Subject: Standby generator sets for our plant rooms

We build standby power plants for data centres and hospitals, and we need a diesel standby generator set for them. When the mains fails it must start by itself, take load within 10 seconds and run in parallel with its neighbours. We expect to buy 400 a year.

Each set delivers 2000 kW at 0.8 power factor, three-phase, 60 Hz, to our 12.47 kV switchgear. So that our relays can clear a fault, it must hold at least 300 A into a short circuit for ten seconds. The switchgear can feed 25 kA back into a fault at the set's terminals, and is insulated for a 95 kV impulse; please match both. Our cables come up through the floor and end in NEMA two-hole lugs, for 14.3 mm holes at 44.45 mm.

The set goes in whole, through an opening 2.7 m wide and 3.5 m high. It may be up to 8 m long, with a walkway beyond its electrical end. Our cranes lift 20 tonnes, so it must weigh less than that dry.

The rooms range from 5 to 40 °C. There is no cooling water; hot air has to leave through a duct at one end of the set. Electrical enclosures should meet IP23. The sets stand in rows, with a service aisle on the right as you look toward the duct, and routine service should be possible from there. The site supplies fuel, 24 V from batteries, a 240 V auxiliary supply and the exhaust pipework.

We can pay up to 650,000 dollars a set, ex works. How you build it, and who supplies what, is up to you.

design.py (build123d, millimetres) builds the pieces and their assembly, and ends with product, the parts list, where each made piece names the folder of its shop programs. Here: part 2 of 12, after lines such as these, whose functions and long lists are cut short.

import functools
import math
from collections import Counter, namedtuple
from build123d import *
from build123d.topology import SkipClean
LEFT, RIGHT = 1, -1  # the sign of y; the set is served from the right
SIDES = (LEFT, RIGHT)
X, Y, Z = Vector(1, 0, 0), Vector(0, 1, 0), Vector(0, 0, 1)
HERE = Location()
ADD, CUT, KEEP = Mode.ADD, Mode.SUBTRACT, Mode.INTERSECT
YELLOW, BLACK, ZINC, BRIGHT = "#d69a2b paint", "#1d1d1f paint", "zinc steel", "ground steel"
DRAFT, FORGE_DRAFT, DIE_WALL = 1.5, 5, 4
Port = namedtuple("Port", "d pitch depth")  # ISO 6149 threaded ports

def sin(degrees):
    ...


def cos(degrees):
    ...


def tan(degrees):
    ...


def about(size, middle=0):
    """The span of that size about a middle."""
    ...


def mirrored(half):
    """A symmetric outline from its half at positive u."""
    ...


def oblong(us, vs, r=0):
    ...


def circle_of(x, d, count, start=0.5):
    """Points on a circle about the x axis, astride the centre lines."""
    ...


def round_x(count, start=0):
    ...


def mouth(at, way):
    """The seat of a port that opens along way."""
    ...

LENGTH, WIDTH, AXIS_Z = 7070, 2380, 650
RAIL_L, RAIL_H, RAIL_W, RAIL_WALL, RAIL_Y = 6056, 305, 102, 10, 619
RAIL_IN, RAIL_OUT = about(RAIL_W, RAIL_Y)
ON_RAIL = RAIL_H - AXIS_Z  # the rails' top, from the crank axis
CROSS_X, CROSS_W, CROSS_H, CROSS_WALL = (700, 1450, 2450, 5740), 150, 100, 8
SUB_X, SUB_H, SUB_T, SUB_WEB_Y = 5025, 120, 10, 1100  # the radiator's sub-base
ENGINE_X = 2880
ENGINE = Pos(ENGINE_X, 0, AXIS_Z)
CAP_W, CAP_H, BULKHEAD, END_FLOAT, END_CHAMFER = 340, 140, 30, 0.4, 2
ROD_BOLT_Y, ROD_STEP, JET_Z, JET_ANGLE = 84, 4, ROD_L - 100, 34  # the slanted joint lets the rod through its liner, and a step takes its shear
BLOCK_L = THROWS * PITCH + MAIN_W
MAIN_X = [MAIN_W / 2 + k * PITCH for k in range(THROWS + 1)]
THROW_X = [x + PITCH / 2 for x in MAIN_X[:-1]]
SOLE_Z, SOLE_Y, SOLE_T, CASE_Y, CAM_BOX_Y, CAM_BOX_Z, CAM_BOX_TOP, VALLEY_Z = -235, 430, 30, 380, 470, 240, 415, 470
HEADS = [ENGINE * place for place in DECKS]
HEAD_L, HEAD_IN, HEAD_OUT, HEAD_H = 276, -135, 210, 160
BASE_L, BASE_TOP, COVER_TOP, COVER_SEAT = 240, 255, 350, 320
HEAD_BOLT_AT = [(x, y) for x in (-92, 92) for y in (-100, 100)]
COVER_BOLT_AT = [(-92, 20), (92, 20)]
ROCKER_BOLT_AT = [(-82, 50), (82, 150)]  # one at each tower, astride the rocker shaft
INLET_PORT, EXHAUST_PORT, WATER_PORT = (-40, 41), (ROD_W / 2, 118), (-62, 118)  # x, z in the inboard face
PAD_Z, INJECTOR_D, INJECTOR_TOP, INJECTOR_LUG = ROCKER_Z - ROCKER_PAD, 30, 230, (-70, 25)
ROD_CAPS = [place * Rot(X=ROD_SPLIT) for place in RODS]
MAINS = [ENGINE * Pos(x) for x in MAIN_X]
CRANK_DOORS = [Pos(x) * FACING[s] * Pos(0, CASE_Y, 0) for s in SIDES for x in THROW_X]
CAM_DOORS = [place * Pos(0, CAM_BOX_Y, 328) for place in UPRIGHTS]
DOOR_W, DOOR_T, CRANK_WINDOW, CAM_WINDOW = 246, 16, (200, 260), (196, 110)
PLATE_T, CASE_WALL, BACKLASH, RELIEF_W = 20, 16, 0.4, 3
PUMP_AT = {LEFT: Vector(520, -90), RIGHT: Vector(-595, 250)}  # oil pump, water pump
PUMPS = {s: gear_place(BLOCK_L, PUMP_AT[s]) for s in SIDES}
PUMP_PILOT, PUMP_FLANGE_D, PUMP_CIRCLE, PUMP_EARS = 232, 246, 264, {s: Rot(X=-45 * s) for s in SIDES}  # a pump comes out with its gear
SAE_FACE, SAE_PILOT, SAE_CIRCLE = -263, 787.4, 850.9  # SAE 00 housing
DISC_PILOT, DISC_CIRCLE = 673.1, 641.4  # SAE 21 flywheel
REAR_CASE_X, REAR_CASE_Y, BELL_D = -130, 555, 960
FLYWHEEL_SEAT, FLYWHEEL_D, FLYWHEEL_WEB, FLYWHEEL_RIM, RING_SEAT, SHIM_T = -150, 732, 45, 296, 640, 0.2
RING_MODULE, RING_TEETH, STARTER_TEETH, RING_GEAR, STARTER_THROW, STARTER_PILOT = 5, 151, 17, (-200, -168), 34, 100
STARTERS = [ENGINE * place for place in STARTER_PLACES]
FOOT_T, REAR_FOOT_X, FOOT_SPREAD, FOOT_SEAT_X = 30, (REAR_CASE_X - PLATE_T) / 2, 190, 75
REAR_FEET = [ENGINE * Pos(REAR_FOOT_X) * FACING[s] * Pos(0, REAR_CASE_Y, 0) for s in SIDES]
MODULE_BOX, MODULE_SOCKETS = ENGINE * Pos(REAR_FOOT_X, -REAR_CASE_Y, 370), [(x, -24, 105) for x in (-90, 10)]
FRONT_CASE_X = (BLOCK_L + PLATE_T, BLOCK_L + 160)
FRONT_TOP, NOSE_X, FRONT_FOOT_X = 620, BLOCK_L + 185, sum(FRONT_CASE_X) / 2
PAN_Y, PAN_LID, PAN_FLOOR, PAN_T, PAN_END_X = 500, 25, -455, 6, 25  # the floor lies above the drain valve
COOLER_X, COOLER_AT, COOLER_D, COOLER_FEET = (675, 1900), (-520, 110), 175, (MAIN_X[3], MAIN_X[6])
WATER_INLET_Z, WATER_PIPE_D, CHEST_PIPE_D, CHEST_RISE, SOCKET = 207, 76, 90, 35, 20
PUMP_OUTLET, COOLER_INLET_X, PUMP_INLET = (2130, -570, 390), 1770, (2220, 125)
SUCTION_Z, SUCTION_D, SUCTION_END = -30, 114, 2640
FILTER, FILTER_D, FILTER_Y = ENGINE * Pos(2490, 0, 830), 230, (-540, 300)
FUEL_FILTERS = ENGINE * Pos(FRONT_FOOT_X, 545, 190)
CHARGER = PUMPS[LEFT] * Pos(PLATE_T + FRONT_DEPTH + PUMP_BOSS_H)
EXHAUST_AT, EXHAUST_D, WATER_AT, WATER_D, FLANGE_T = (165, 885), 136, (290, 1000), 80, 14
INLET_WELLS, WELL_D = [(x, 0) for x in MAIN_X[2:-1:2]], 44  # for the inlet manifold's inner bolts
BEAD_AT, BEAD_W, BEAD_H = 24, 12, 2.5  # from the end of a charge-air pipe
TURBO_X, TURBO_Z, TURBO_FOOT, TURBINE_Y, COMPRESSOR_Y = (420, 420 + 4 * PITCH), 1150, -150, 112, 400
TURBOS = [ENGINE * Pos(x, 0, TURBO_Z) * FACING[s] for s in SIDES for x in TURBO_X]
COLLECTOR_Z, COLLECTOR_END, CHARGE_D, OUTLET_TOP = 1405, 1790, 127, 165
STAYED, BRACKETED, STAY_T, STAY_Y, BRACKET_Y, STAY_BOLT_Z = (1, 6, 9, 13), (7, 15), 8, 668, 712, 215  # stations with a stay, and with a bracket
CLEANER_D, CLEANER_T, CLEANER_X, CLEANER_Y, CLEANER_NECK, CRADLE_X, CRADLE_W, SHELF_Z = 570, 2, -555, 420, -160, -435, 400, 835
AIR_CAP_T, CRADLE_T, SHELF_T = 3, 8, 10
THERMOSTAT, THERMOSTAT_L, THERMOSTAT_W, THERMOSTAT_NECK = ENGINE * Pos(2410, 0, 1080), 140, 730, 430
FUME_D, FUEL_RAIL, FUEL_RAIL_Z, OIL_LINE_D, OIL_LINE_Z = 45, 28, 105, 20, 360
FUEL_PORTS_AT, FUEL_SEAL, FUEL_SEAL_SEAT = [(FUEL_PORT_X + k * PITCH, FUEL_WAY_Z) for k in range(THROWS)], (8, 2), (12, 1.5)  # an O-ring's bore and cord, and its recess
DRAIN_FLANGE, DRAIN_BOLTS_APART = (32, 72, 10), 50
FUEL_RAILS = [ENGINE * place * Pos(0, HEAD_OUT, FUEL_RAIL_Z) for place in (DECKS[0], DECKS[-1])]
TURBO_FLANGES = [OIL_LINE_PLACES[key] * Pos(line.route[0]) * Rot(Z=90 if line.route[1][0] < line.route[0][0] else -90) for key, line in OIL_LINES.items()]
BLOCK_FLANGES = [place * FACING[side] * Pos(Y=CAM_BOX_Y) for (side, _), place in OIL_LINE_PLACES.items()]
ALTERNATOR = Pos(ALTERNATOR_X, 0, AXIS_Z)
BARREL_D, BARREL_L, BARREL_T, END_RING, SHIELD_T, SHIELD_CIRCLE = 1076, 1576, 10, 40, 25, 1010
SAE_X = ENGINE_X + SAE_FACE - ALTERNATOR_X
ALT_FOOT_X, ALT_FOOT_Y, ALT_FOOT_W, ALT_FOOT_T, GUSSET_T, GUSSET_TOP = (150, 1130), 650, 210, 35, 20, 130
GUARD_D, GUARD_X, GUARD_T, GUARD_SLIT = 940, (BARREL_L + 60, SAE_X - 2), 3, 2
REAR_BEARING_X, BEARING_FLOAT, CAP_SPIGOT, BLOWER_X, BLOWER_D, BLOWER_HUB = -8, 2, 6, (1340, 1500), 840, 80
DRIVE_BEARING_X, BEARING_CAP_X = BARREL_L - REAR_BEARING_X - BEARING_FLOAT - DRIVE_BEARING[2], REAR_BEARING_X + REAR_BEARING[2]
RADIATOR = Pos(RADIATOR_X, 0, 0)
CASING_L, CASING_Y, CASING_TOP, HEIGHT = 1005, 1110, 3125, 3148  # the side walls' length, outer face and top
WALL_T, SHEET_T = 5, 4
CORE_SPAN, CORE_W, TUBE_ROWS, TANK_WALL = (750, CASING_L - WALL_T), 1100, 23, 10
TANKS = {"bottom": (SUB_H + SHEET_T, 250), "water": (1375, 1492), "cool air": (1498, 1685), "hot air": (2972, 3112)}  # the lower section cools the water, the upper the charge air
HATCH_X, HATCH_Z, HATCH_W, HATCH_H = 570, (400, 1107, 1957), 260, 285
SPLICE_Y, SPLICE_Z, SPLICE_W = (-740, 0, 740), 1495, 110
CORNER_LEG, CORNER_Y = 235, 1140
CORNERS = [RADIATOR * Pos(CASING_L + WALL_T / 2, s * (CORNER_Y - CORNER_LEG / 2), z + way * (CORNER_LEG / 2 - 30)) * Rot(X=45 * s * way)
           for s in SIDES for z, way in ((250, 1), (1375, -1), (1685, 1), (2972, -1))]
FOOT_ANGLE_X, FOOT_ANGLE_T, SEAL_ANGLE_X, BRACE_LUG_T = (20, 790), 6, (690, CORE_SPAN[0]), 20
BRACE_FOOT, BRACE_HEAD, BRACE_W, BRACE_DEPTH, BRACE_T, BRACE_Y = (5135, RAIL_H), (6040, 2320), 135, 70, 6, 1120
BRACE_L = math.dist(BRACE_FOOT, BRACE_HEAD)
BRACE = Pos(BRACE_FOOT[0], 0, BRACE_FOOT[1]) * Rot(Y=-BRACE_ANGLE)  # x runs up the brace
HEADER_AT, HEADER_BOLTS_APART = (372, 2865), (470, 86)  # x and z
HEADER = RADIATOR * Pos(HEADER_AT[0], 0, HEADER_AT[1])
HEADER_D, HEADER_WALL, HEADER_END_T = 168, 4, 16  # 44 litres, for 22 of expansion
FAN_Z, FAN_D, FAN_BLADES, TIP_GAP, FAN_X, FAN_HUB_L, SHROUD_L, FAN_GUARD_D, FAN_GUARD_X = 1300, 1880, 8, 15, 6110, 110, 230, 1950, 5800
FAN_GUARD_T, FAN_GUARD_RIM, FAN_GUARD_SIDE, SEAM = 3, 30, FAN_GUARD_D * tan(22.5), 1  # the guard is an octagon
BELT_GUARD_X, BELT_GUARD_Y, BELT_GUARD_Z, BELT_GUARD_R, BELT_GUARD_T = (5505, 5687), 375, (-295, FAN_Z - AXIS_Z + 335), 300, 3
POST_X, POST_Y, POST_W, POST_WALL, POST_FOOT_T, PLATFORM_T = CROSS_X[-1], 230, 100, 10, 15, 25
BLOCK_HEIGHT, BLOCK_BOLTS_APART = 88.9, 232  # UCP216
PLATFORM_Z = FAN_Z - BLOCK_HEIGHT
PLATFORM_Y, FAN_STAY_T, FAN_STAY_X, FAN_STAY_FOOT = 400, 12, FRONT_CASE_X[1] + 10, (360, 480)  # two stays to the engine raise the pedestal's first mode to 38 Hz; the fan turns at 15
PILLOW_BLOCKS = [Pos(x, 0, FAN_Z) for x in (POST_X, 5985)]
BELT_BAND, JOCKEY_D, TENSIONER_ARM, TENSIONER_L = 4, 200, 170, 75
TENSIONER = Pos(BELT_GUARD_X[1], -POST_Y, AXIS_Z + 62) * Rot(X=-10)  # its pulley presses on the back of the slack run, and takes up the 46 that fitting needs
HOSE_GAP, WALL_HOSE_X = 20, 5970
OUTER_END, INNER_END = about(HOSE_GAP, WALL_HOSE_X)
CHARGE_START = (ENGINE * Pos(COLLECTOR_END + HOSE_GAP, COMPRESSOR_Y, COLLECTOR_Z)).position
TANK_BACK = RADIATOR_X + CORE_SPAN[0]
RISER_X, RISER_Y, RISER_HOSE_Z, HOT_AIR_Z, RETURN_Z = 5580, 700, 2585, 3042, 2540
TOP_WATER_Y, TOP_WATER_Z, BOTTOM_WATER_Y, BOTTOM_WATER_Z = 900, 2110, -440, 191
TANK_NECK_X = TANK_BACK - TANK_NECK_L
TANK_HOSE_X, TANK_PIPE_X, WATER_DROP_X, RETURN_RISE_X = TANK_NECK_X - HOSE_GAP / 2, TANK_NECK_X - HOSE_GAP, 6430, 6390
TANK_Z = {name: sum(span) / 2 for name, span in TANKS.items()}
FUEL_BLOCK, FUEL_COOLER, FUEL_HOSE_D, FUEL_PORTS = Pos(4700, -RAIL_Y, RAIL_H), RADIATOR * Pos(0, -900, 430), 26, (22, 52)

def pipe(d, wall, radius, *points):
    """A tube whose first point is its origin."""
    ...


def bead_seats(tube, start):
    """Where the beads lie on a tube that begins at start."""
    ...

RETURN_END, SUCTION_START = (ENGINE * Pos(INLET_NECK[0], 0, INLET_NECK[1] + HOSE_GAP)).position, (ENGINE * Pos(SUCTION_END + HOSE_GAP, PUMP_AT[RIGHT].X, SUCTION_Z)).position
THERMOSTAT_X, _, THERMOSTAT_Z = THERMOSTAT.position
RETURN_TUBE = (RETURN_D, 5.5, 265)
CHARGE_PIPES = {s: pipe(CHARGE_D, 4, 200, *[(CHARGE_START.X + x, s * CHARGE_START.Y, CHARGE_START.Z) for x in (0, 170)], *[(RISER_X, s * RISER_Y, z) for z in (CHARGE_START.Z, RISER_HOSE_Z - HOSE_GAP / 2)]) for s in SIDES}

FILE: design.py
CHARGE_ELBOW = pipe(CHARGE_D, 6, 140, (TANK_PIPE_X, 0, HOT_AIR_Z), (RISER_X - 55, 0, HOT_AIR_Z), (RISER_X, 0, RISER_HOSE_Z + 90), (RISER_X, 0, RISER_HOSE_Z + HOSE_GAP / 2))
INNER_RETURN_PIPE = pipe(*RETURN_TUBE, *[(x, 0, TANK_Z["cool air"]) for x in (TANK_PIPE_X, RETURN_RISE_X)], *[(x, 0, RETURN_Z) for x in (RETURN_RISE_X, INNER_END)])
RETURN_PIPE = pipe(*RETURN_TUBE, (OUTER_END, 0, RETURN_Z), (RETURN_END.X, 0, RETURN_Z), RETURN_END)
INNER_WATER_PIPE = pipe(WATER_PIPE_D, 4, 190, *[(x, 0, TANK_Z["water"]) for x in (TANK_NECK_X, WATER_DROP_X)], *[(x, 0, TOP_WATER_Z) for x in (WATER_DROP_X, INNER_END)])
WATER_PIPES = {s: pipe(WATER_PIPE_D, 3, 120, *[(x, s * TOP_WATER_Y, TOP_WATER_Z) for x in (OUTER_END, THERMOSTAT_X)], *[(THERMOSTAT_X, s * y, THERMOSTAT_Z) for y in (TOP_WATER_Y, THERMOSTAT_NECK + HOSE_GAP)]) for s in SIDES}
SUCTION_PIPE = pipe(SUCTION_D, 5, 130, *[(x, BOTTOM_WATER_Y, BOTTOM_WATER_Z) for x in (TANK_PIPE_X, 5725)], SUCTION_START + X * 175, SUCTION_START)
CHARGE_STARTS = {s: Pos(CHARGE_START.X, s * CHARGE_START.Y, CHARGE_START.Z) for s in SIDES}
ELBOW_STARTS = [Pos(TANK_PIPE_X, s * RISER_Y, HOT_AIR_Z) for s in SIDES]
INNER_RETURN_START, RETURN_START = Pos(TANK_PIPE_X, 0, TANK_Z["cool air"]), Pos(OUTER_END, 0, RETURN_Z)
CHARGE_BEADS = [seat for s in SIDES for seat in bead_seats(CHARGE_PIPES[s], CHARGE_STARTS[s])] + [seat for start in ELBOW_STARTS for seat in bead_seats(CHARGE_ELBOW, start)]
RETURN_BEADS = bead_seats(RETURN_PIPE, RETURN_START) + bead_seats(INNER_RETURN_PIPE, INNER_RETURN_START)
ELBOW_RISE = (CHARGE_ELBOW.route[1] - CHARGE_ELBOW.route[2]).normalized()
BOOST_PORT = mouth(CHARGE_ELBOW.route[2] + ELBOW_RISE * 65, ELBOW_RISE.cross(Y)) * Pos(Z=CHARGE_D / 2)  # a test point
RETURN_BRACKET, RETURN_BRACKET_T = RADIATOR * Pos(-SHEET_T, 0, RETURN_Z), 8
RISER_HOSES = [Pos(RISER_X, s * RISER_Y, RISER_HOSE_Z) * Rot(Y=90) for s in SIDES] + [Pos(TANK_HOSE_X, s * RISER_Y, HOT_AIR_Z) * Rot(X=180) for s in SIDES]
RETURN_HOSES = [Pos(RETURN_END - Z * HOSE_GAP / 2) * Rot(Y=90), Pos(WALL_HOSE_X, 0, RETURN_Z), Pos(TANK_HOSE_X, 0, TANK_Z["cool air"])]
WATER_HOSES = [place for s in SIDES for place in (THERMOSTAT * Pos(Y=s * (THERMOSTAT_NECK + HOSE_GAP / 2)) * Rot(Z=90), Pos(WALL_HOSE_X, s * TOP_WATER_Y, TOP_WATER_Z))]
SUCTION_HOSES = [Pos(SUCTION_START - X * HOSE_GAP / 2), Pos(TANK_HOSE_X, BOTTOM_WATER_Y, BOTTOM_WATER_Z)]
Tank = namedtuple("Tank", "opens tube necks")  # up (1) or down (-1) on its cores; the necks' y and z, from its middle
TANK_FORMS = {"bottom": Tank(1, SUCTION_PIPE, [(BOTTOM_WATER_Y, BOTTOM_WATER_Z - TANK_Z["bottom"])]), "water": Tank(-1, INNER_WATER_PIPE, [(s * TOP_WATER_Y, 0) for s in SIDES]),
              "cool air": Tank(1, RETURN_PIPE, [(0, 0)]), "hot air": Tank(-1, CHARGE_ELBOW, [(s * RISER_Y, 0) for s in SIDES])}
TANK_PLACES = {name: Pos(TANK_BACK, 0, z) for name, z in TANK_Z.items()}

# The ports of the header tank's hoses, and its sensor's seat
MAKE_UP_Y, VENT_X = -1020, 6130
MAKE_UP_PORTS = HEADER * mouth((0, MAKE_UP_Y, -HEADER_D / 2), -Z), TANK_PLACES["bottom"] * mouth((-6, MAKE_UP_Y, TANK_FORMS["bottom"].necks[0][1]), -X)
RADIATOR_DRAIN = TANK_PLACES["bottom"] * mouth((-6, -930, TANKS["bottom"][0] + TANK_WALL + 9 - TANK_Z["bottom"]), -X)  # behind the lowest hatch
PIPE_VENTS = [Pos(VENT_X, s * TOP_WATER_Y, TOP_WATER_Z + WATER_PIPE_D / 2) for s in SIDES]
HEADER_VENTS = [HEADER * mouth((-HEADER_D / 2, s * TOP_WATER_Y, 0), -X) for s in SIDES]
LEVEL_SENSOR, LEVEL_LEAD_Y = HEADER * Rot(Y=-135) * Pos(0, -800, HEADER_D / 2), WATER_PIPE_D / 2 + 2 - TOP_WATER_Y

# ---- Terminal box: its origin lies under the middle of its rear wall
BOX_Z, BOX_L, BOX_W, BOX_H = 420, 750, 1400, 1415
BOX = Pos(0, 0, BOX_Z)
BOX_T, BOX_FLOOR_T, BOX_SEAL_T, PANEL_T, POST_LEG, PANEL_SEAM = 4, 6, 25, 3, 102, 923
BOX_IN = BOX_W / 2 - PANEL_T  # the corner posts' outer face
BOX_WALLS = (BOX_FLOOR_T, BOX_H - BOX_T)
BOX_MIDDLE = BOX * Pos(BOX_L / 2)
SUPPORT_T, SUPPORT_HEM, SUPPORT_NOTCH = 8, 250, (300, 440, 345)
LINK_COVER_W, LINK_COVER_Z = 940, (960, 1385)
LOUVRE_Z = [100 + 22 * k for k in range(28)]
# The high-voltage side: live metal keeps 120 in air from earth and from the other phases.
BAY_FLOOR, PARTITION_X, PARTITION_T, CLEAT_T = 810, 200, 6, 12
PHASE_Y, NEUTRAL_Y, STAR_PITCH, BAR_Z, BAR_W, BAR_T, PAD_OFFSET, POST_H, LEAD_D = (-460, -200, 60), 440, 80, 1070, 50, 6, 70, 130, 18
STAR_Y = [NEUTRAL_Y + k * STAR_PITCH for k in (-1, 0, 1)]
NEMA_HOLE, NEMA_PITCH, POST_PORT = 14.3, 44.45, Port(12, 1.75, PARTITION_T)
LIVE_WALL = BOX * Pos(PARTITION_X + PARTITION_T)
BAR_POSTS = [LIVE_WALL * Pos(0, y, BAR_Z) for y in (*PHASE_Y, NEUTRAL_Y)]
LEAD_X, CLEAT_WAY, CLEAT_WAY_D = POST_H + BAR_T + LEAD_D / 2, (25, 205), 10  # from the partition: where the stator's leads, and the measuring wires, pass the cleat
CLEAT = LIVE_WALL * Pos(Z=BAY_FLOOR)
CURRENT_TRANSFORMER, VOLTAGE_TRANSFORMER = CLEAT * Pos(LEAD_X, NEUTRAL_Y), LIVE_WALL * Pos(0, PHASE_Y[1], 1320)
PRIMARY_AT = [(205, y - PHASE_Y[1], -95) for y in PHASE_Y]
ENTRY_X, ENTRY_CUT, ENTRY_PITCH, ENTRY_HOLES = 45, (36, 112), 36, (12, 14, 14)
ENTRIES = [BOX * Pos(ENTRY_X, 0, z) for z in (0, BAY_FLOOR)]
GLAND_PLATE_X, EARTH_STUD, EARTH_PORT = (85, 265), BOX * Pos(ENTRY_X, -250, BOX_FLOOR_T), Port(12, 1.75, 18)
# The control bay: as seen through its door, x runs to the right, y up, and z toward the door.
BAY = BOX * Plane((PARTITION_X, 0, 1060), x_dir=-Y, z_dir=-X).location
DIN_RAIL_L, DIN_RAIL_W, DIN_RAIL_H, POLE_PITCH, BREAKER_H, RELAY_W, RELAY_H = 500, 35, 7.5, 17.8, 85, 45, 99
WAYS = {"supply": ["+24V"] * 4 + ["0V"] * 2, "engine": ["0V", "RUN", "START", "CAN_H", "CAN_L"], "winding": [f"RTD_{phase}{k}" for phase in "ABC" for k in (1, 2)],
        "amps": ["IA", "IB", "IC", "IN"], "volts": ["VA", "VB", "VC"], "exciter": ["P1", "P2", "P3", "LINK", "FIELD"],
        "site": ["REMOTE", "CLOSE", "TRIP", "SITE_COM", "BUS_A", "BUS_B"], "mains": ["L1", "L2"] * 2, "earth": ["PE"] * 4}  # ways of one net are bridged
WAY_COUNT, WAY_PITCH, STRIP_H, TERMINAL_Z = sum(map(len, WAYS.values())), 6.2, 48, 28
STRIP_L = WAY_PITCH * WAY_COUNT + 16
ON_DIN_RAIL = {"Control breaker": -STRIP_L / 2 - RELAY_W - POLE_PITCH, "Stop relay": -(STRIP_L + RELAY_W) / 2, "Terminal strip": 0,
               "Space heater breaker": STRIP_L / 2 + POLE_PITCH, "Jacket heater breaker": STRIP_L / 2 + 3 * POLE_PITCH}
DUCT, DUCT_L, DUCT_W, DUCT_H, SLOT_PITCH = BAY * Pos(-20, 120), 520, 40, 60, 26
REGULATOR, BOARD_L, BOARD_W, BOARD_T, SINK_H, SINK_LAND = BAY * Pos(30, 220), 180, 110, 1.6, 14, 26
REGULATOR_BOLT_AT, SOCKET_X, SOCKET_Y = [(x, BOARD_W / 2 - 8) for x in about(BOARD_L - 20)], {"J1": -69, "J2": 0, "J3": 31, "J4": 70}, -42
CONTROL_DOOR_W, CONTROL_DOOR_H, HINGE_D, HINGE_L, DOOR_SWING = 900, 520, 16, 80, 180
CONTROL_DOOR = BOX * Pos(-PANEL_T, 0, 1110)
HINGES = [CONTROL_DOOR * Pos(PANEL_T - HINGE_D / 2, (CONTROL_DOOR_W + HINGE_D) / 2, z) for z in (-170, 170)]
CONTROLLER_AT, STOP_AT, LOCK_AT = (60, 40), (-220, 40), (-CONTROL_DOOR_W / 2 + 50, 0)
BOND_STUDS, BOND_COLLAR = [BOX * mouth((x, 335, 1230), way) for x, way in ((0, X), (PARTITION_X, -X))], 10  # on the door, and on the partition
LOOM_TIE, CONTROLLER_DEPTH, TIE_BAR = (380, 1120), 55, (12, -80)  # the door's loom is tied to the partition, and to a bar on the controller
CONTROLLER_CUT, BEZEL_T, STOP_D, STOP_TRAVEL, LOCK_D, LOCK_L = (260, 202), 6, 22, 5, 19, 10

# ---- Bolted joints: thread, length, clamped thickness, and the seats under the heads
# Bolts of class 12.9 are locked by their preload, all others with threadlocker.
Bolts = namedtuple("Bolts", "name d length grip seats finish grade")
HEXAGON = {4: (7, 2.8), 5: (8, 3.5), 6: (10, 4), 8: (13, 5.3), 10: (16, 6.4), 12: (18, 7.5), 16: (24, 10), 20: (30, 12.5), 24: (36, 15)}  # ISO 4017: flats, head
THREAD_PITCH = {4: 0.7, 5: 0.8, 6: 1, 8: 1.25, 10: 1.5, 12: 1.75, 16: 2, 20: 2.5, 24: 3}
CLEARANCE = {4: 4.5, 5: 5.5, 6: 6.6, 8: 9, 10: 11, 12: 13.5, 16: 17.5, 20: 22, 24: 26}


def bolted(name, d, length, grip, points, way, frames=(HERE,), finish=YELLOW, both_sides=False, grade=8.8):
    """Bolts whose heads bear at the points and look along way, in each frame; both_sides mirrors them across y."""
    seats = [Plane((x, s * y, z), z_dir=(way.X, s * way.Y, way.Z)).location for s in (SIDES if both_sides else [1]) for x, y, z in points]
    return Bolts(name, d, length, grip, [frame * seat for frame in frames for seat in seats], finish, grade)


def bolt_centres(b):
    """y and z, from the crank axis, of bolts that lie along it."""
    return [(seat.position.Y, seat.position.Z - AXIS_Z) for seat in b.seats]


def wall_bolts(name, length, grip, points, out=CASING_Y):
    """Bolts through both side walls, at points (x, z)."""
    return bolted(name, 16, length, grip, [(x, out, z) for x, z in points], Y, [RADIATOR], ZINC, both_sides=True)


def plate_bolts(name, length, grip, points):
    """Bolts through the plates that lie on the right wall."""
    return bolted(name, 16, length, grip, [(x, -CASING_Y - SHEET_T, z) for x, z in points], -Y, [RADIATOR], ZINC)


def opposite(b, length):
    """The same bolts in the left wall, which is plain."""
    return b._replace(name=f"Left {b.name.lower()}", length=length, grip=WALL_T, seats=[mouth((seat.position.X, CASING_Y, seat.position.Z), Y) for seat in b.seats])


def thinned(b):
    """A row on both sides, of which the left has every other bolt"""
    half = len(b.seats) // 2
    return b._replace(seats=b.seats[:half:2] + b.seats[half:])


def also(b, points, way, frame=RADIATOR, both_sides=False):
    """More of the same bolts, which look another way."""
    return b._replace(seats=b.seats + bolted(*b[:4], points, way, [frame], both_sides=both_sides).seats)


MAIN_BOLTS = bolted("Main bolt", 24, 180, CAP_H, [(0, 125, -CAP_H)], -Z, MAINS, "blackened steel", both_sides=True, grade=12.9)
ROD_BOLTS = bolted("Rod bolt", 16, 80, 55, [(0, ROD_BOLT_Y, -55)], -Z, ROD_CAPS, "blackened steel", both_sides=True, grade=12.9)
HEAD_BOLTS = bolted("Head bolt", 24, 210, HEAD_H, [(x, y, HEAD_H) for x, y in HEAD_BOLT_AT], Z, HEADS, "blackened steel", grade=12.9)
ROCKER_BOLTS = bolted("Rocker base bolt", 16, 130, BASE_TOP - HEAD_H, [(x, y, BASE_TOP) for x, y in ROCKER_BOLT_AT], Z, HEADS, "blackened steel", grade=10.9)
COVER_BOLTS = bolted("Valve cover bolt", 10, 180, COVER_SEAT - HEAD_H, [(x, y, COVER_SEAT) for x, y in COVER_BOLT_AT], Z, HEADS)
INJECTOR_BOLTS = bolted("Injector bolt", 12, 45, INJECTOR_LUG[1], [(0, INJECTOR_LUG[0], HEAD_H + INJECTOR_LUG[1])], Z, HEADS, "blackened steel", grade=12.9)
DOOR_BOLTS = bolted("Side cover bolt", 12, 35, DOOR_T, [(0, DOOR_T, 0)], Y, [ENGINE * place for place in CRANK_DOORS + CAM_DOORS])
REAR_BOLTS = bolted("Rear housing bolt", 20, 160, -REAR_CASE_X, [(REAR_CASE_X, 300, -190), (REAR_CASE_X, 165, 475)], -X, [ENGINE], both_sides=True, grade=12.9)
FRONT_BOLTS = bolted("Front housing bolt", 20, 200, 170, [(BLOCK_L + 170, 345, -170), (BLOCK_L + 170, 170, 500)], X, [ENGINE], both_sides=True, grade=12.9)
FLYWHEEL_BOLTS = bolted("Flywheel bolt", 24, 90, FLYWHEEL_WEB, circle_of(FLYWHEEL_SEAT - FLYWHEEL_WEB, 105, 6), -X, [ENGINE], "blackened steel", grade=12.9)
RING_BOLTS = bolted("Ring gear bolt", 16, 55, RING_GEAR[1] - RING_GEAR[0], circle_of(RING_GEAR[1], RING_SEAT + 48, 4, 0), X, [ENGINE], "blackened steel", grade=12.9)
STARTER_BOLTS = bolted("Starter bolt", 12, 35, 16, [(16, 45, -80), (16, 45, 80)], X, STARTERS)
PAN_BOLTS = bolted("Pan bolt", 16, 50, SOLE_T, [(x, 408, SOLE_Z + SOLE_T) for x in MAIN_X[1::2]], Z, [ENGINE], both_sides=True)
PAN_END_BOLTS = bolted("Pan end bolt", 10, 40, PAN_LID, [(x, 150, SOLE_Z - PAN_LID) for x in about(BLOCK_L + PLATE_T, BLOCK_L / 2)], -Z, [ENGINE], both_sides=True)
REAR_FOOT_BOLTS = bolted("Rear foot bolt", 20, 60, FOOT_T, [(0, FOOT_T, z) for z in (20, 130)], Y, REAR_FEET, grade=12.9)
STRAP_TOP_BOLTS = bolted("Engine earth bolt", 8, 20, 4, [(-59, 40, 90)], -X, REAR_FEET[1:], ZINC)
STRAP_FOOT_BOLTS = bolted("Rail earth bolt", 8, 16, 4, [(-64, RAIL_OUT - REAR_CASE_Y + 4, ON_RAIL - 28)], Y, REAR_FEET[1:], ZINC)
FRONT_FOOT_BOLTS = bolted("Front support bolt", 20, 60, FOOT_T, [(FRONT_FOOT_X, 250, SOLE_Z - FOOT_T)], -Z, [ENGINE], both_sides=True)
ENGINE_BOLTS = bolted("Engine bolt", 20, 65, FOOT_T + RAIL_WALL, [(x, RAIL_Y, ON_RAIL + FOOT_T) for foot in (REAR_FOOT_X, FRONT_FOOT_X) for x in about(FOOT_SPREAD, foot)], Z, [ENGINE], both_sides=True)
PUMP_BOLTS = bolted("Pump bolt", 12, 35, 16, [(-16, 0, z) for z in about(PUMP_CIRCLE)], -X, [PUMPS[s] * PUMP_EARS[s] for s in SIDES])
COOLER_BOLTS = bolted("Cooler bolt", 12, 35, 16, [(x, -CASE_Y - 16, -10) for x in COOLER_FEET], -Y, [ENGINE])
CHEST_BOLTS = bolted("Water chest bolt", 12, 35, 16, [(x, -CASE_Y - 16, WATER_INLET_Z + 5) for x in about(160, THROW_X[0])], -Y, [ENGINE])
SUCTION_BOLTS = bolted("Suction elbow bolt", 12, 30, 15, [(x, PUMP_AT[RIGHT].X, PUMP_INLET[1] - 15) for x in about(150, PUMP_INLET[0])], -Z, [ENGINE])
FILTER_BOLTS = bolted("Filter foot bolt", 12, 30, 16, [(FRONT_CASE_X[0] + 25, 130, FRONT_TOP + 16)], Z, [ENGINE], both_sides=True)
FILTER_LID_BOLTS = bolted("Filter lid bolt", 10, 30, 14, [(a * 72, FILTER_Y[0] - 14, b * 72) for a in SIDES for b in SIDES], -Y, [FILTER])
MODULE_BOLTS = bolted("Engine module bolt", 8, 60, 48, [(x, -48, -30) for x in (-35, 35)], -Y, [MODULE_BOX])
FUEL_FILTER_BOLTS = bolted("Fuel filter bolt", 12, 25, 12, [(x, 12, 0) for x in (-40, 40)], Y, [FUEL_FILTERS])
CHARGER_BOLTS = bolted("Charging alternator bolt", 10, 30, 14, [(14, 0, z) for z in about(172)], X, [CHARGER])
INLET_BOLTS = bolted("Inlet manifold bolt", 16, 50, 25, [(x, y, VALLEY_Z + 25) for x, y in ((25, 0), *INLET_WELLS, (BLOCK_L - 25, 0))], Z, [ENGINE])
EXHAUST_BOLTS = bolted("Exhaust bolt", 10, 30, FLANGE_T, [(x, HEAD_IN - FLANGE_T, EXHAUST_PORT[1]) for x in about(96, EXHAUST_PORT[0])], -Y, HEADS)
WATER_BOLTS = bolted("Water manifold bolt", 10, 30, FLANGE_T, [(-112, HEAD_IN - FLANGE_T, WATER_PORT[1])], -Y, HEADS)
TURBO_BOLTS = bolted("Turbocharger bolt", 12, 30, 15, [(x, EXHAUST_AT[0], TURBO_FOOT + 15) for x in (-140, 140)], Z, TURBOS)
DRAIN_BOLTS = bolted("Oil line bolt", 8, 25, DRAIN_FLANGE[2], [(0, DRAIN_FLANGE[2], z) for z in about(DRAIN_BOLTS_APART)], Y, TURBO_FLANGES + BLOCK_FLANGES)
STAY_BOLTS = bolted("Stay bolt", 10, 25, STAY_T, [(x, HEAD_OUT + STAY_T, STAY_BOLT_Z) for x in (-45, 45)], Y, [HEADS[k] for k in STAYED + BRACKETED])
CLEANER_BRACKET_BOLTS = bolted("Cleaner bracket bolt", 16, 35, 10, [(REAR_CASE_X - 10, 515, 320), (REAR_CASE_X - 10, 440, 440)], -X, [ENGINE], both_sides=True)
CRADLE_BOLTS = bolted("Cradle bolt", 8, 20, SHELF_T, [(CRADLE_X, y, SHELF_Z - SHELF_T) for y in about(200, CLEANER_Y)], -Z, [ENGINE], ZINC, both_sides=True)
THERMOSTAT_BOLTS = bolted("Thermostat bolt", 10, 30, FLANGE_T, [(-THERMOSTAT_L / 2 - FLANGE_T, y, -80) for y in about(112, WATER_AT[0])], -X, [THERMOSTAT], both_sides=True)
FUEL_RAIL_BOLTS = bolted("Fuel rail bolt", 8, 40, FUEL_RAIL, [(x, FUEL_RAIL, -10) for x, _ in FUEL_PORTS_AT], Y, FUEL_RAILS)
ALTERNATOR_BOLTS = bolted("Alternator bolt", 24, 70, ALT_FOOT_T + RAIL_WALL, [(x, RAIL_Y, ON_RAIL + ALT_FOOT_T) for x in (425, 975)], Z, [ALTERNATOR], both_sides=True)
REAR_SHIELD_BOLTS = bolted("Rear shield bolt", 16, 50, SHIELD_T, circle_of(-SHIELD_T, SHIELD_CIRCLE, 6, 0), -X, [ALTERNATOR])
BEARING_CAP_BOLTS = bolted("Bearing cap bolt", 10, 90, SHIELD_T + BEARING_CAP_X + CAP_SPIGOT, circle_of(-SHIELD_T, 270, 3), -X, [ALTERNATOR])
ADAPTOR_BOLTS = bolted("Adaptor bolt", 16, 70, SHIELD_T + 20, circle_of(BARREL_L + SHIELD_T + 20, SHIELD_CIRCLE, 8), X, [ALTERNATOR])
SAE_BOLTS = bolted("Housing flange bolt", 12, 45, 20, circle_of(SAE_X - 20, SAE_CIRCLE, 16), -X, [ALTERNATOR])
DRUM_BOLTS = bolted("Drum bolt", 16, 45, 20, circle_of(SAE_X - 20, DISC_CIRCLE, 12), -X, [ALTERNATOR], "blackened steel", grade=12.9)
EXCITER_BOLTS = bolted("Exciter bolt", 12, 35, 15, circle_of(-SHIELD_T - 15, 480, 4), -X, [ALTERNATOR])
GUARD_BOLTS = bolted("Coupling guard bolt", 6, 12, GUARD_T + GUARD_SLIT, [(x, GUARD_D / 2 + 24, GUARD_SLIT / 2 + GUARD_T) for x in about(140, sum(GUARD_X) / 2)], Z, [ALTERNATOR * turn for turn in round_x(2)])
DOUBLER_BOLTS = plate_bolts("Doubler bolt", 16, SHEET_T, [(75, 3013), (690, 3013), (137, 2470), (607, 2470), (75, 2352), (330, 2352), (650, 2352), (196, 1560), (492, 1560)])
HEADER_BOLTS = plate_bolts("Header tank bolt", 25, SHEET_T + WALL_T, [(x, z) for x in about(HEADER_BOLTS_APART[0], HEADER_AT[0]) for z in about(HEADER_BOLTS_APART[1], HEADER_AT[1])])
HATCH_BOLTS = plate_bolts("Hatch bolt", 16, SHEET_T, [(HATCH_X, z) for middle in HATCH_Z for z in about(HATCH_H - 50, middle)])
ROOF_BOLTS = plate_bolts("Roof bolt", 20, SHEET_T + WALL_T, [(75, 3092), (690, 3092)])
UPPER_TANK_BOLTS = plate_bolts("Upper tank bolt", 30, SHEET_T + WALL_T, [(860, 3085), (955, 3085), (860, 1560), (920, 1560)])
LEFT_ROOF_BOLTS, LEFT_TANK_BOLTS = opposite(ROOF_BOLTS, 16), opposite(UPPER_TANK_BOLTS._replace(seats=UPPER_TANK_BOLTS.seats + HEADER_BOLTS.seats), 25)
WATER_TANK_BOLT_AT = [(CASING_L, y, 1417) for y in about(90, 385)]
LOWER_TANK_BOLTS = also(wall_bolts("Lower tank bolt", 25, WALL_T, [(855, 150), (920, 150)]), WATER_TANK_BOLT_AT, X, both_sides=True)
SEAL_ANGLE_BOLTS = thinned(wall_bolts("Seal angle bolt", 16, WALL_T, [(712, z) for z in (298, 383, 1110, 1195)]))
FOOT_ANGLE_BOLTS = thinned(wall_bolts("Foot angle bolt", 16, FOOT_ANGLE_T, [(x, 172) for x in (45, 145, 260, 385, 520, 620, 725)], CASING_Y + FOOT_ANGLE_T))
RADIATOR_BOLTS = thinned(bolted("Radiator bolt", 16, 20, FOOT_ANGLE_T, [(65 + 160 * k, 1160, SUB_H + FOOT_ANGLE_T) for k in range(5)], Z, [RADIATOR], ZINC, both_sides=True))
FAN_WALL_BOLTS = thinned(bolted("Fan wall bolt", 10, 16, WALL_T, [(WALL_T, 1165, z) for z in (200, 672, 1150, 1478, 1640, 2070, 2600, 2896)], X, [RADIATOR], ZINC, both_sides=True))
FACE_RAIL_BOLTS = bolted("Face rail bolt", 24, 30, WALL_T, [(CASING_L, y, z) for y, z in ((380, 195), (900, 1565), (170, 1565), (900, 3075), (170, 3075))], X, [RADIATOR], ZINC, both_sides=True)
DUCT_ROWS = thinned(bolted("Site fixing bolt", 10, 10, 0, [(CASING_L, CORNER_Y, z) for z in (1298, 1434, 1563, 1700, 2252, 2444, 3000, 3088)], X, [RADIATOR], ZINC, both_sides=True))  # for the site's air duct
SITE_BOLTS = also(DUCT_ROWS, [(x, -CASING_Y, 2060) for x in about(55, 178)], -Y)  # and for a conduit's clip
CORNER_BOLTS = bolted("Corner bolt", 10, 10, WALL_T, [(WALL_T / 2, CORNER_LEG / math.sqrt(2), 0)], X, CORNERS, ZINC, both_sides=True)
SPLICE_BOLTS = bolted("Splice bolt", 12, 10, WALL_T, [(CASING_L + WALL_T, y, z) for y in SPLICE_Y for z in about(92, SPLICE_Z)], X, [RADIATOR], ZINC)
BRACE_BOLTS = bolted("Brace bolt", 16, 25, BRACE_T, [(x, BRACE_Y + BRACE_T, 10) for x in (75, BRACE_L - 110)], Y, [BRACE], BLACK, both_sides=True)
PULLEY_BOLTS = bolted("Pulley bolt", 20, 80, 45, circle_of(NOSE_X + 45, 105, 4), X, [ENGINE], "blackened steel", grade=12.9)
BELT_GUARD_BOLTS = bolted("Belt guard bolt", 12, 130, BELT_GUARD_X[0] - ENGINE_X - FRONT_CASE_X[1], [(BELT_GUARD_X[0] - ENGINE_X, 265, 140)], X, [ENGINE], ZINC, both_sides=True)
BELT_HOOD_BOLTS = bolted("Belt hood bolt", 6, 10, BELT_GUARD_T, [(BELT_GUARD_X[1] - 22, BELT_GUARD_Y, AXIS_Z - 100)], Y, finish=ZINC, both_sides=True)
GRILLE_BOLTS = bolted("Grille bolt", 6, 10, FAN_GUARD_T, [(-FAN_GUARD_T, y, z) for r in [FAN_GUARD_D / 2 - 19] for y, z in ((330, r), (r, 0), (330, -r))], -X, [Pos(FAN_GUARD_X, 0, FAN_Z)], ZINC, both_sides=True)
TENSIONER_BOLTS = bolted("Tensioner bolt", 10, 90, TENSIONER_L + BELT_GUARD_T, [(-TENSIONER_L, 0, 0)], -X, [TENSIONER], ZINC)
PEDESTAL_BOLTS = bolted("Pedestal bolt", 20, 45, POST_FOOT_T + CROSS_WALL, [(POST_X, POST_Y + 85, CROSS_H + POST_FOOT_T)], Z, finish=ZINC, both_sides=True)
FAN_STAY_BOLTS = also(bolted("Pedestal stay bolt", 16, 40, FAN_STAY_T, [(FAN_STAY_X + FAN_STAY_T, PLATFORM_Y - 40, z) for z in about(60, sum(FAN_STAY_FOOT) / 2)], X, [ENGINE], ZINC, both_sides=True),
                      [(x, PLATFORM_Y + FAN_STAY_T, PLATFORM_Z - PLATFORM_T / 2) for x in about(50, POST_X)], Y, HERE, both_sides=True)
RETURN_BRACKET_BOLTS = bolted("Return bracket bolt", 10, 16, RETURN_BRACKET_T, [(-RETURN_BRACKET_T, 45, -180)], -X, [RETURN_BRACKET], ZINC, both_sides=True)
PILLOW_BOLTS = bolted("Pillow block bolt", 20, 55, 30, [(0, BLOCK_BOLTS_APART / 2, 30 - BLOCK_HEIGHT)], Z, PILLOW_BLOCKS, ZINC, both_sides=True)
FUEL_BLOCK_BOLTS = bolted("Fuel block bolt", 10, 100, 75 + RAIL_WALL, [(-30, 0, 75)], Z, [FUEL_BLOCK], ZINC)
FUEL_COOLER_BOLTS = bolted("Fuel cooler bolt", 10, 20, SHEET_T, [(-SHEET_T, 160, -100)], -X, [FUEL_COOLER], ZINC, both_sides=True)
CONTROLLER_BOLTS = bolted("Controller bolt", 6, 12, BEZEL_T, [(-BEZEL_T, 141, z) for z in about(170)], -X, [CONTROL_DOOR * Pos(0, *CONTROLLER_AT)], ZINC, both_sides=True)
BOX_SUPPORT_BOLTS = bolted("Box support bolt", 10, 20, SUPPORT_T, [(x, RAIL_OUT + SUPPORT_T, 272) for x in about(620, BOX_L / 2)], Y, finish=BLACK, both_sides=True)
BOX_BOLTS = bolted("Box bolt", 8, 16, BOX_FLOOR_T, [(BOX_L - 105, RAIL_Y, BOX_FLOOR_T)], Z, [BOX], ZINC, both_sides=True)
GLAND_PLATE_BOLTS = bolted("Gland plate bolt", 8, 20, 2 * BOX_FLOOR_T, [(105, RAIL_Y, 2 * BOX_FLOOR_T)], Z, [BOX], ZINC, both_sides=True)
PANEL_BOLTS = bolted("Panel bolt", 8, 12, PANEL_T, [(x, -BOX_W / 2, z) for x in about(660, BOX_L / 2) for z in (45, PANEL_SEAM - 25, PANEL_SEAM + 25, BOX_H - 45)], -Y, [BOX])
LINK_COVER_BOLTS = bolted("Link cover bolt", 10, 12, PANEL_T, [(BOX_L + PANEL_T, y, z) for y in (-400, 0, 400) for z in (1000, 1345)], X, [BOX])
BAR_BOLTS = bolted("Busbar bolt", 12, 25, BAR_T, [(POST_H + BAR_T, 0, 0)], X, BAR_POSTS, ZINC)
STAR_BOLTS = bolted("Star point bolt", 12, 16, 0, [(POST_H + BAR_T, STAR_PITCH, 0)], X, BAR_POSTS[-1:], ZINC, both_sides=True)
CLEAT_BOLTS = bolted("Cleat bolt", 12, 20, CLEAT_T, [(-45, 350, -CLEAT_T)], -Z, [CLEAT], ZINC, both_sides=True)
CT_BOLTS = bolted("Current transformer bolt", 8, 20, CLEAT_T, [(s * 32, s * STAR_PITCH / 2, -CLEAT_T) for s in SIDES], -Z, [CURRENT_TRANSFORMER], ZINC)
VT_BOLTS = bolted("Voltage transformer bolt", 16, 16, 10, [(10, 130, 52)], X, [VOLTAGE_TRANSFORMER], ZINC, both_sides=True)
DIN_RAIL_BOLTS = bolted("DIN rail bolt", 5, 8, 1, [(x, 0, 1) for x in about(DIN_RAIL_L - 30)], Z, [BAY], ZINC)
REGULATOR_BOLTS = bolted("Regulator bolt", 4, 20, SINK_H + BOARD_T, [(x, y, SINK_H + BOARD_T) for x, y in REGULATOR_BOLT_AT], Z, [REGULATOR], ZINC)


# ---- Features. Each adds to, or cuts from, the part that is being built, once at each of the places "at".
SKETCH_PLANE = {"X": Plane.YZ, "Y": Plane.XZ, "Z": Plane.XY}  # u, v are y, z; x, z; x, y
WAY = {"X": X, "Y": Y, "Z": Z}


def feature(shape, mode=ADD, at=(HERE,)):
    with Locations(*at):
        add(shape, mode=mode)


def rounded_path(points, radii, closed):
    """Straight lines through the points, with an arc in each corner that has a radius; a negative one is a chamfer."""
    corners = []
    for k, (p, r) in enumerate(zip(points, radii)):
        if not r or not closed and k in (0, len(points) - 1):
            corners.append([p])
            continue
        a, b = (points[k - 1] - p).normalized(), (points[(k + 1) % len(points)] - p).normalized()
        half = a.get_angle(b) / 2
        leg = r * cos(half) / sin(half)
        corners.append([p + a * leg, p + (a + b).normalized() * (r / sin(half) - r), p + b * leg] if r > 0 else [p - a * r, p - b * r])
    edges = []
    for corner, following in zip(corners, corners[1:] + corners[:closed]):
        if len(corner) > 1:
            edges.append((Edge.make_three_point_arc if len(corner) == 3 else Edge.make_line)(*corner))
        if (corner[-1] - following[0]).length > 1e-6:
            edges.append(Edge.make_line(corner[-1], following[0]))
    return Wire(edges)


def outline(corners):
    """A face from corners (u, v) or (u, v, radius)."""
    return Face(rounded_path([Vector(c[0], c[1]) for c in corners], [c[2] if len(c) > 2 else 0 for c in corners], True))


def diamond(length, width, tip, waist):
    """A flange for two bolts: four flanks at 30 degrees to u, with radii at the tips and the waist."""
    reach, height = length / 2 - tip + tip / sin(30), width / 2 - waist + waist / cos(30)
    return [(reach, 0, tip), (0, height, waist), (-reach, 0, tip), (0, -height, waist)]


def inset(corners, wall):
    return Face(outline(corners).outer_wire().offset_2d(-wall))


def prism(axis, span, section, mode=ADD, at=(HERE,)):
    """A section, extruded over a span of an axis."""
    face = Pos(WAY[axis] * span[0]) * (SKETCH_PLANE[axis] * (outline(section) if isinstance(section, list) else section))
    feature(extrude(face, span[1] - span[0], dir=WAY[axis], mode=Mode.PRIVATE), mode, at)


def drafted(axis, span, section, mode=ADD, at=(HERE,), angle=DRAFT):
    """A section at the start of a span, which narrows by its draft toward the end."""
    face, plane, length = outline(section) if isinstance(section, list) else section, SKETCH_PLANE[axis], span[1] - span[0]
    solid = Solid.extrude_taper(face if face.normal_at().Z > 0 else face.mirror(Plane.XY), Z * abs(length), angle)
    if plane.z_dir.dot(WAY[axis]) * length < 0:
        solid = solid.mirror(Plane.XY)
    feature(Pos(WAY[axis] * span[0]) * (plane * solid), mode, at)


def parted(axis, span, section, mode=ADD, at=(HERE,), angle=DRAFT, parting=0):
    """A section in the parting plane, with draft both ways."""
    with BuildPart(mode=Mode.PRIVATE) as halves:
        for end in span:
            drafted(axis, (parting, end), section, angle=angle)
    feature(halves.part, mode, at)

def bosses(axis, span, d, centres=((0, 0),), mode=ADD, at=(HERE,), angle=DRAFT):
    """Round bosses of diameter d at the start of a span, with draft toward the end."""
    places = [place * Pos(SKETCH_PLANE[axis].from_local_coords(tuple(c)[:2])) for place in at for c in centres]
    tip = d / 2 - abs(span[1] - span[0]) * tan(angle)
    turned(axis, [(span[0], 0), (span[0], d / 2), (span[1], tip), (span[1], 0)], mode, places)


def ridged(us, vs, r=0, angle=DRAFT, parting=0):
    """An oblong whose sides along u fall away from the parting by their draft."""
    a, b = (abs(u - parting) * tan(angle) for u in us)
    return [(us[0], vs[0] + a, r), (parting, vs[0]), (us[1], vs[0] + b, r), (us[1], vs[1] - b, r), (parting, vs[1]), (us[0], vs[1] - a, r)]


def block(xs, ys, zs, mode=ADD, at=(HERE,), r=0, axis="Z"):
    """A box; its edges along the axis have the radius r."""
    spans = {"X": xs, "Y": ys, "Z": zs}
    prism(axis, spans.pop(axis), oblong(*spans.values(), r), mode, at)


def rod(start, end, d, mode=ADD, at=(HERE,)):
    way = Vector(end) - Vector(start)
    feature(Solid.make_cylinder(d / 2, way.length, Plane(start, z_dir=way)), mode, at)


def rounds(axis, span, d, centres=((0, 0),), mode=ADD, at=(HERE,)):
    """Round bosses over a span of an axis, at the centres (u, v)."""
    places = [place * Pos(SKETCH_PLANE[axis].from_local_coords(tuple(c)[:2])) for place in at for c in centres]
    rod(WAY[axis] * span[0], WAY[axis] * span[1], d, mode, places)


def holes(axis, span, d, centres=((0, 0),), at=(HERE,)):
    rounds(axis, span, d, centres, CUT, at)


def drilling(start, end, d):
    """A slanted hole, carried a little past both points so that it opens fully."""
    lead = (Vector(end) - Vector(start)).normalized() * d / 2
    rod(Vector(start) - lead, Vector(end) + lead, d, CUT)


def turned(axis, profile, mode=ADD, at=(HERE,)):
    """A profile of (along, radius) or (along, radius, corner radius), revolved about an axis."""
    plane = {"X": Plane.XY, "Y": Plane.YX, "Z": Plane.ZX}[axis]
    feature(revolve(plane * outline(profile), Axis((0, 0, 0), WAY[axis]), mode=Mode.PRIVATE), mode, at)


def ring(axis, span, bore, d, mode=ADD, at=(HERE,), r=0):
    turned(axis, oblong(span, (bore / 2, d / 2), r), mode, at)


def stepped(start, steps):
    """The profile of a shaft from steps (end, diameter)."""
    starts = [start, *[end for end, _ in steps]]
    return [(start, 0), *[p for begin, (end, d) in zip(starts, steps) for p in ((begin, d / 2), (end, d / 2))], (starts[-1], 0)]


def fold_section(line, t):
    """The section of a sheet of thickness t that is folded along its middle line; the inner radius is 1.5 t unless a corner gives its own."""
    points = [Vector(p[0], p[1]) for p in line]
    ways = [(b - a).normalized() for a, b in zip(points, points[1:])]
    faces = {1: [], -1: []}
    for given, p, before, after in zip(line, points, ways[:1] + ways, ways + ways[-1:]):
        out = Z.cross(before + after) * (t / 2 / (1 + before.dot(after)))
        turn, inner = before.cross(after).Z, given[2] if len(given) > 2 else 1.5 * t
        for s, face in faces.items():
            face.append((p.X + s * out.X, p.Y + s * out.Y, 0 if abs(turn) < 1e-9 else inner + t * (s * turn < 0)))
    return faces[1] + faces[-1][::-1]


def bent(points, d, radius, bore=0, mode=ADD, at=(HERE,)):
    """A rod or tube through the points, bent to a centre-line radius."""
    points = [Vector(p) for p in points]
    end = Plane(points[0], z_dir=points[1] - points[0])
    section = Face(Wire.make_circle(d / 2, end), [Wire.make_circle(bore / 2, end)] if bore else [])
    feature(sweep(section, rounded_path(points, [radius] * len(points), False), mode=Mode.PRIVATE), mode, at)


def bent_tube(t):
    with BuildPart() as part:
        bent(t.route, t.d, t.radius, t.d - 2 * t.wall)
    return part.part


def bead(d, seat):
    """A hose bead on a cast neck of diameter d, behind its mouth."""
    r, (near, far) = d / 2, about(BEAD_W, -BEAD_AT)
    turned("Z", [(near, r - 1), (near, r), (-BEAD_AT, r + BEAD_H, 6), (far, r), (far, r - 1)], at=[seat])


def wire_ring(bore, wire):
    with BuildPart() as part:
        Torus((bore + wire) / 2, wire / 2)
    return part.part


def o_ring(bore, cord):
    with BuildPart() as part:
        ring("Z", about(cord), bore, bore + 2 * cord, r=-cord / 3)
    return part.part


def hollow_section(axis, span, us, vs, wall):
    """EN 10210 hollow section."""
    prism(axis, span, oblong(us, vs, 1.5 * wall))
    prism(axis, span, oblong((us[0] + wall, us[1] - wall), (vs[0] + wall, vs[1] - wall), wall / 2), CUT)


def gear_section(module, teeth, backlash=BACKLASH):
    """Involute teeth of 20 degrees, the first on +u."""
    pitch = module * teeth / 2
    base, root, tip = pitch * cos(20), pitch - 1.25 * module, pitch + module

    def involute(r):
        angle = math.acos(min(base / r, 1))
        return math.tan(angle) - angle

    def spot(r, k, side):
        angle = 2 * math.pi * k / teeth + side * ((math.pi * module - backlash) / (4 * pitch) + involute(pitch) - involute(r))
        return Vector(r * math.cos(angle), r * math.sin(angle))

    def fillet_spot(share, k, side):
        """On the curve that the hob's rounded corner leaves between root and flank."""
        roll = share * (pitch - root) / tan(20)
        angle = 2 * math.pi * k / teeth + side * (((math.pi * module - backlash) / 4 + (pitch - root) * tan(20) + roll + (1 - share) * module / 8) / pitch - math.atan(roll / root))
        return Vector(math.cos(angle), math.sin(angle)) * math.hypot(root, roll)

    foot, edges = fillet_spot(1, 0, 1).length, []
    for k in range(teeth):
        for side in (-1, 1):
            edges.append(Edge.make_three_point_arc(*[spot(r, k, side) for r in (foot, (foot + tip) / 2, tip)]))
            edges.append(Edge.make_three_point_arc(fillet_spot(0, k, side), fillet_spot(0.5, k, side), spot(foot, k, side)))
        edges += [Edge.make_line(spot(tip, k, -1), spot(tip, k, 1)), Edge.make_line(fillet_spot(0, k, 1), fillet_spot(0, k + 1, -1))]
    return Face(Wire(edges))


def bolt_holes(part, place, *sets):
    """The clearance holes and threads of those bolts that pass the part where it stands at place."""
    room, back, tools = part.part.bounding_box(optimal=False), place.inverse(), []
    for b in sets:
        depth = b.length + 3 * THREAD_PITCH[b.d]
        tool = Solid.make_cylinder(b.d / 2, depth, Plane.YX)
        if b.grip:
            tool = Solid.make_cylinder(CLEARANCE[b.d] / 2, b.grip, Plane.YX).fuse(tool)
        for seat in b.seats:
            ends = (back * seat).position, (back * seat * Pos(Z=-depth)).position
            if all(min(p, q) < hi and max(p, q) > lo for p, q, lo, hi in zip(*ends, room.min, room.max)):
                tools.append(back * seat * tool)
    add(tools, mode=CUT)


def spot_faces(place, *sets):
    """Level seats for the heads of these bolts, on the cast faces of a part at place."""
    for b in sets:
        holes("Z", (0, 6), 2 * b.d + 2, at=[place.inverse() * seat for seat in b.seats])


def tapped(place, b):
    """The threads that a bought unit at place has for these bolts."""
    ends = [[(place.inverse() * seat * Pos(Z=-depth)).position for depth in (b.grip, b.length + 3 * THREAD_PITCH[b.d])] for seat in b.seats]
    return [{"male": False, "d": b.d, "pitch": THREAD_PITCH[b.d], "from": start, "to": end} for start, end in ends]


def ports(place, port, *seats):
    """The holes for these ports in a part at place."""
    holes("Z", (-port.depth, 0), port.d, at=[place.inverse() * seat for seat in seats])


def panel_thread(male, d, pitch, span, place=HERE):
    """The thread of a bought unit, along x of a place on it."""
    start, end = ((place * Pos(x)).position for x in span)
    return [{"male": male, "d": d, "pitch": pitch, "from": start, "to": end}]


def port_thread(port, length):
    """The thread of a bought unit that screws into a port along -z."""
    return [{"male": True, "d": port.d, "pitch": port.pitch, "from": [0, 0, 0], "to": [0, 0, -length]}]


def tapped_ports(place, port, *seats):
    """The threads that a bought unit at place has in these ports of the engine."""
    ends = [[(place.inverse() * ENGINE * seat * Pos(Z=z)).position for z in (0, -port.depth)] for seat in seats]
    return [{"male": False, "d": port.d, "pitch": port.pitch, "from": start, "to": end} for start, end in ends]


def hexagon(flats):
    return [(flats / 2 / cos(30) * cos(60 * k), flats / 2 / cos(30) * sin(60 * k)) for k in range(6)]


def handed(part, side):
    """Mirrors a part that was built for the left."""
    if side == RIGHT:
        mirror(part.part, about=Plane.XZ, mode=Mode.REPLACE)


def hose(d, length, hump, tied=False):
    """A sleeve along x, which a band clamp at each end draws tight on a pipe of diameter d. Two rods from clamp to clamp take the end thrust of a tied one."""
    r, half = d / 2 - 0.3, length / 2
    with BuildPart() as part:
        turned("X", mirrored([(half, r), (half, r + 6), (half - 8, r + 6), (half - 8, r + 8), (half - 28, r + 8), (half - 28, r + 6), (half - 34, r + 6), (0, r + 6 + hump, 20)]))
        block(about(18), about(50), (r + 2, r + 20), at=[Pos(x) for x in about(length - 36)])
        if tied:
            block(about(18), about(24), (r + 2, r + hump + 24), at=[Pos(x) * turn for x in about(length - 36) for turn in round_x(2)])
            rounds("X", about(length), 10, [(0, s * (r + hump + 15)) for s in SIDES])
    return part.part


# ---- The parts list: each piece's function carries its name, material and finish
PIECES = {}


def listed(name, entry):
    def enter(make):
        @functools.cache
        @functools.wraps(make)
        def named():
            part = make()
            part.label = name
            return part
        return named
    PIECES[name] = entry
    return enter


def made(name, material, finish, **more):
    return listed(name, {"folder": name.lower().replace(" ", "_"), "material": material, "finish": finish, **more})


def bought(name, sold_as, material, finish, grams, **more):
    return listed(name, {"bought": sold_as, "material": material, "finish": finish, "grams": grams, **more})


def make_bolt(d, length):
    flats, head = HEXAGON[d]
    with BuildPart() as bolt:
        with BuildSketch():
            RegularPolygon(flats / 2, 6, major_radius=False)
        extrude(amount=head)
        Cylinder(d / 2, length, align=(Align.CENTER, Align.CENTER, Align.MAX))
    return bolt.part


def each(places, part):
    return [place * part for place in places]


def bolts(b):
    PIECES[b.name] = {"bought": f"ISO4017 M{b.d}x{b.length} {b.grade}", "finish": b.finish}
    bolt = make_bolt(b.d, b.length)
    bolt.label = b.name
    return each(b.seats, bolt)
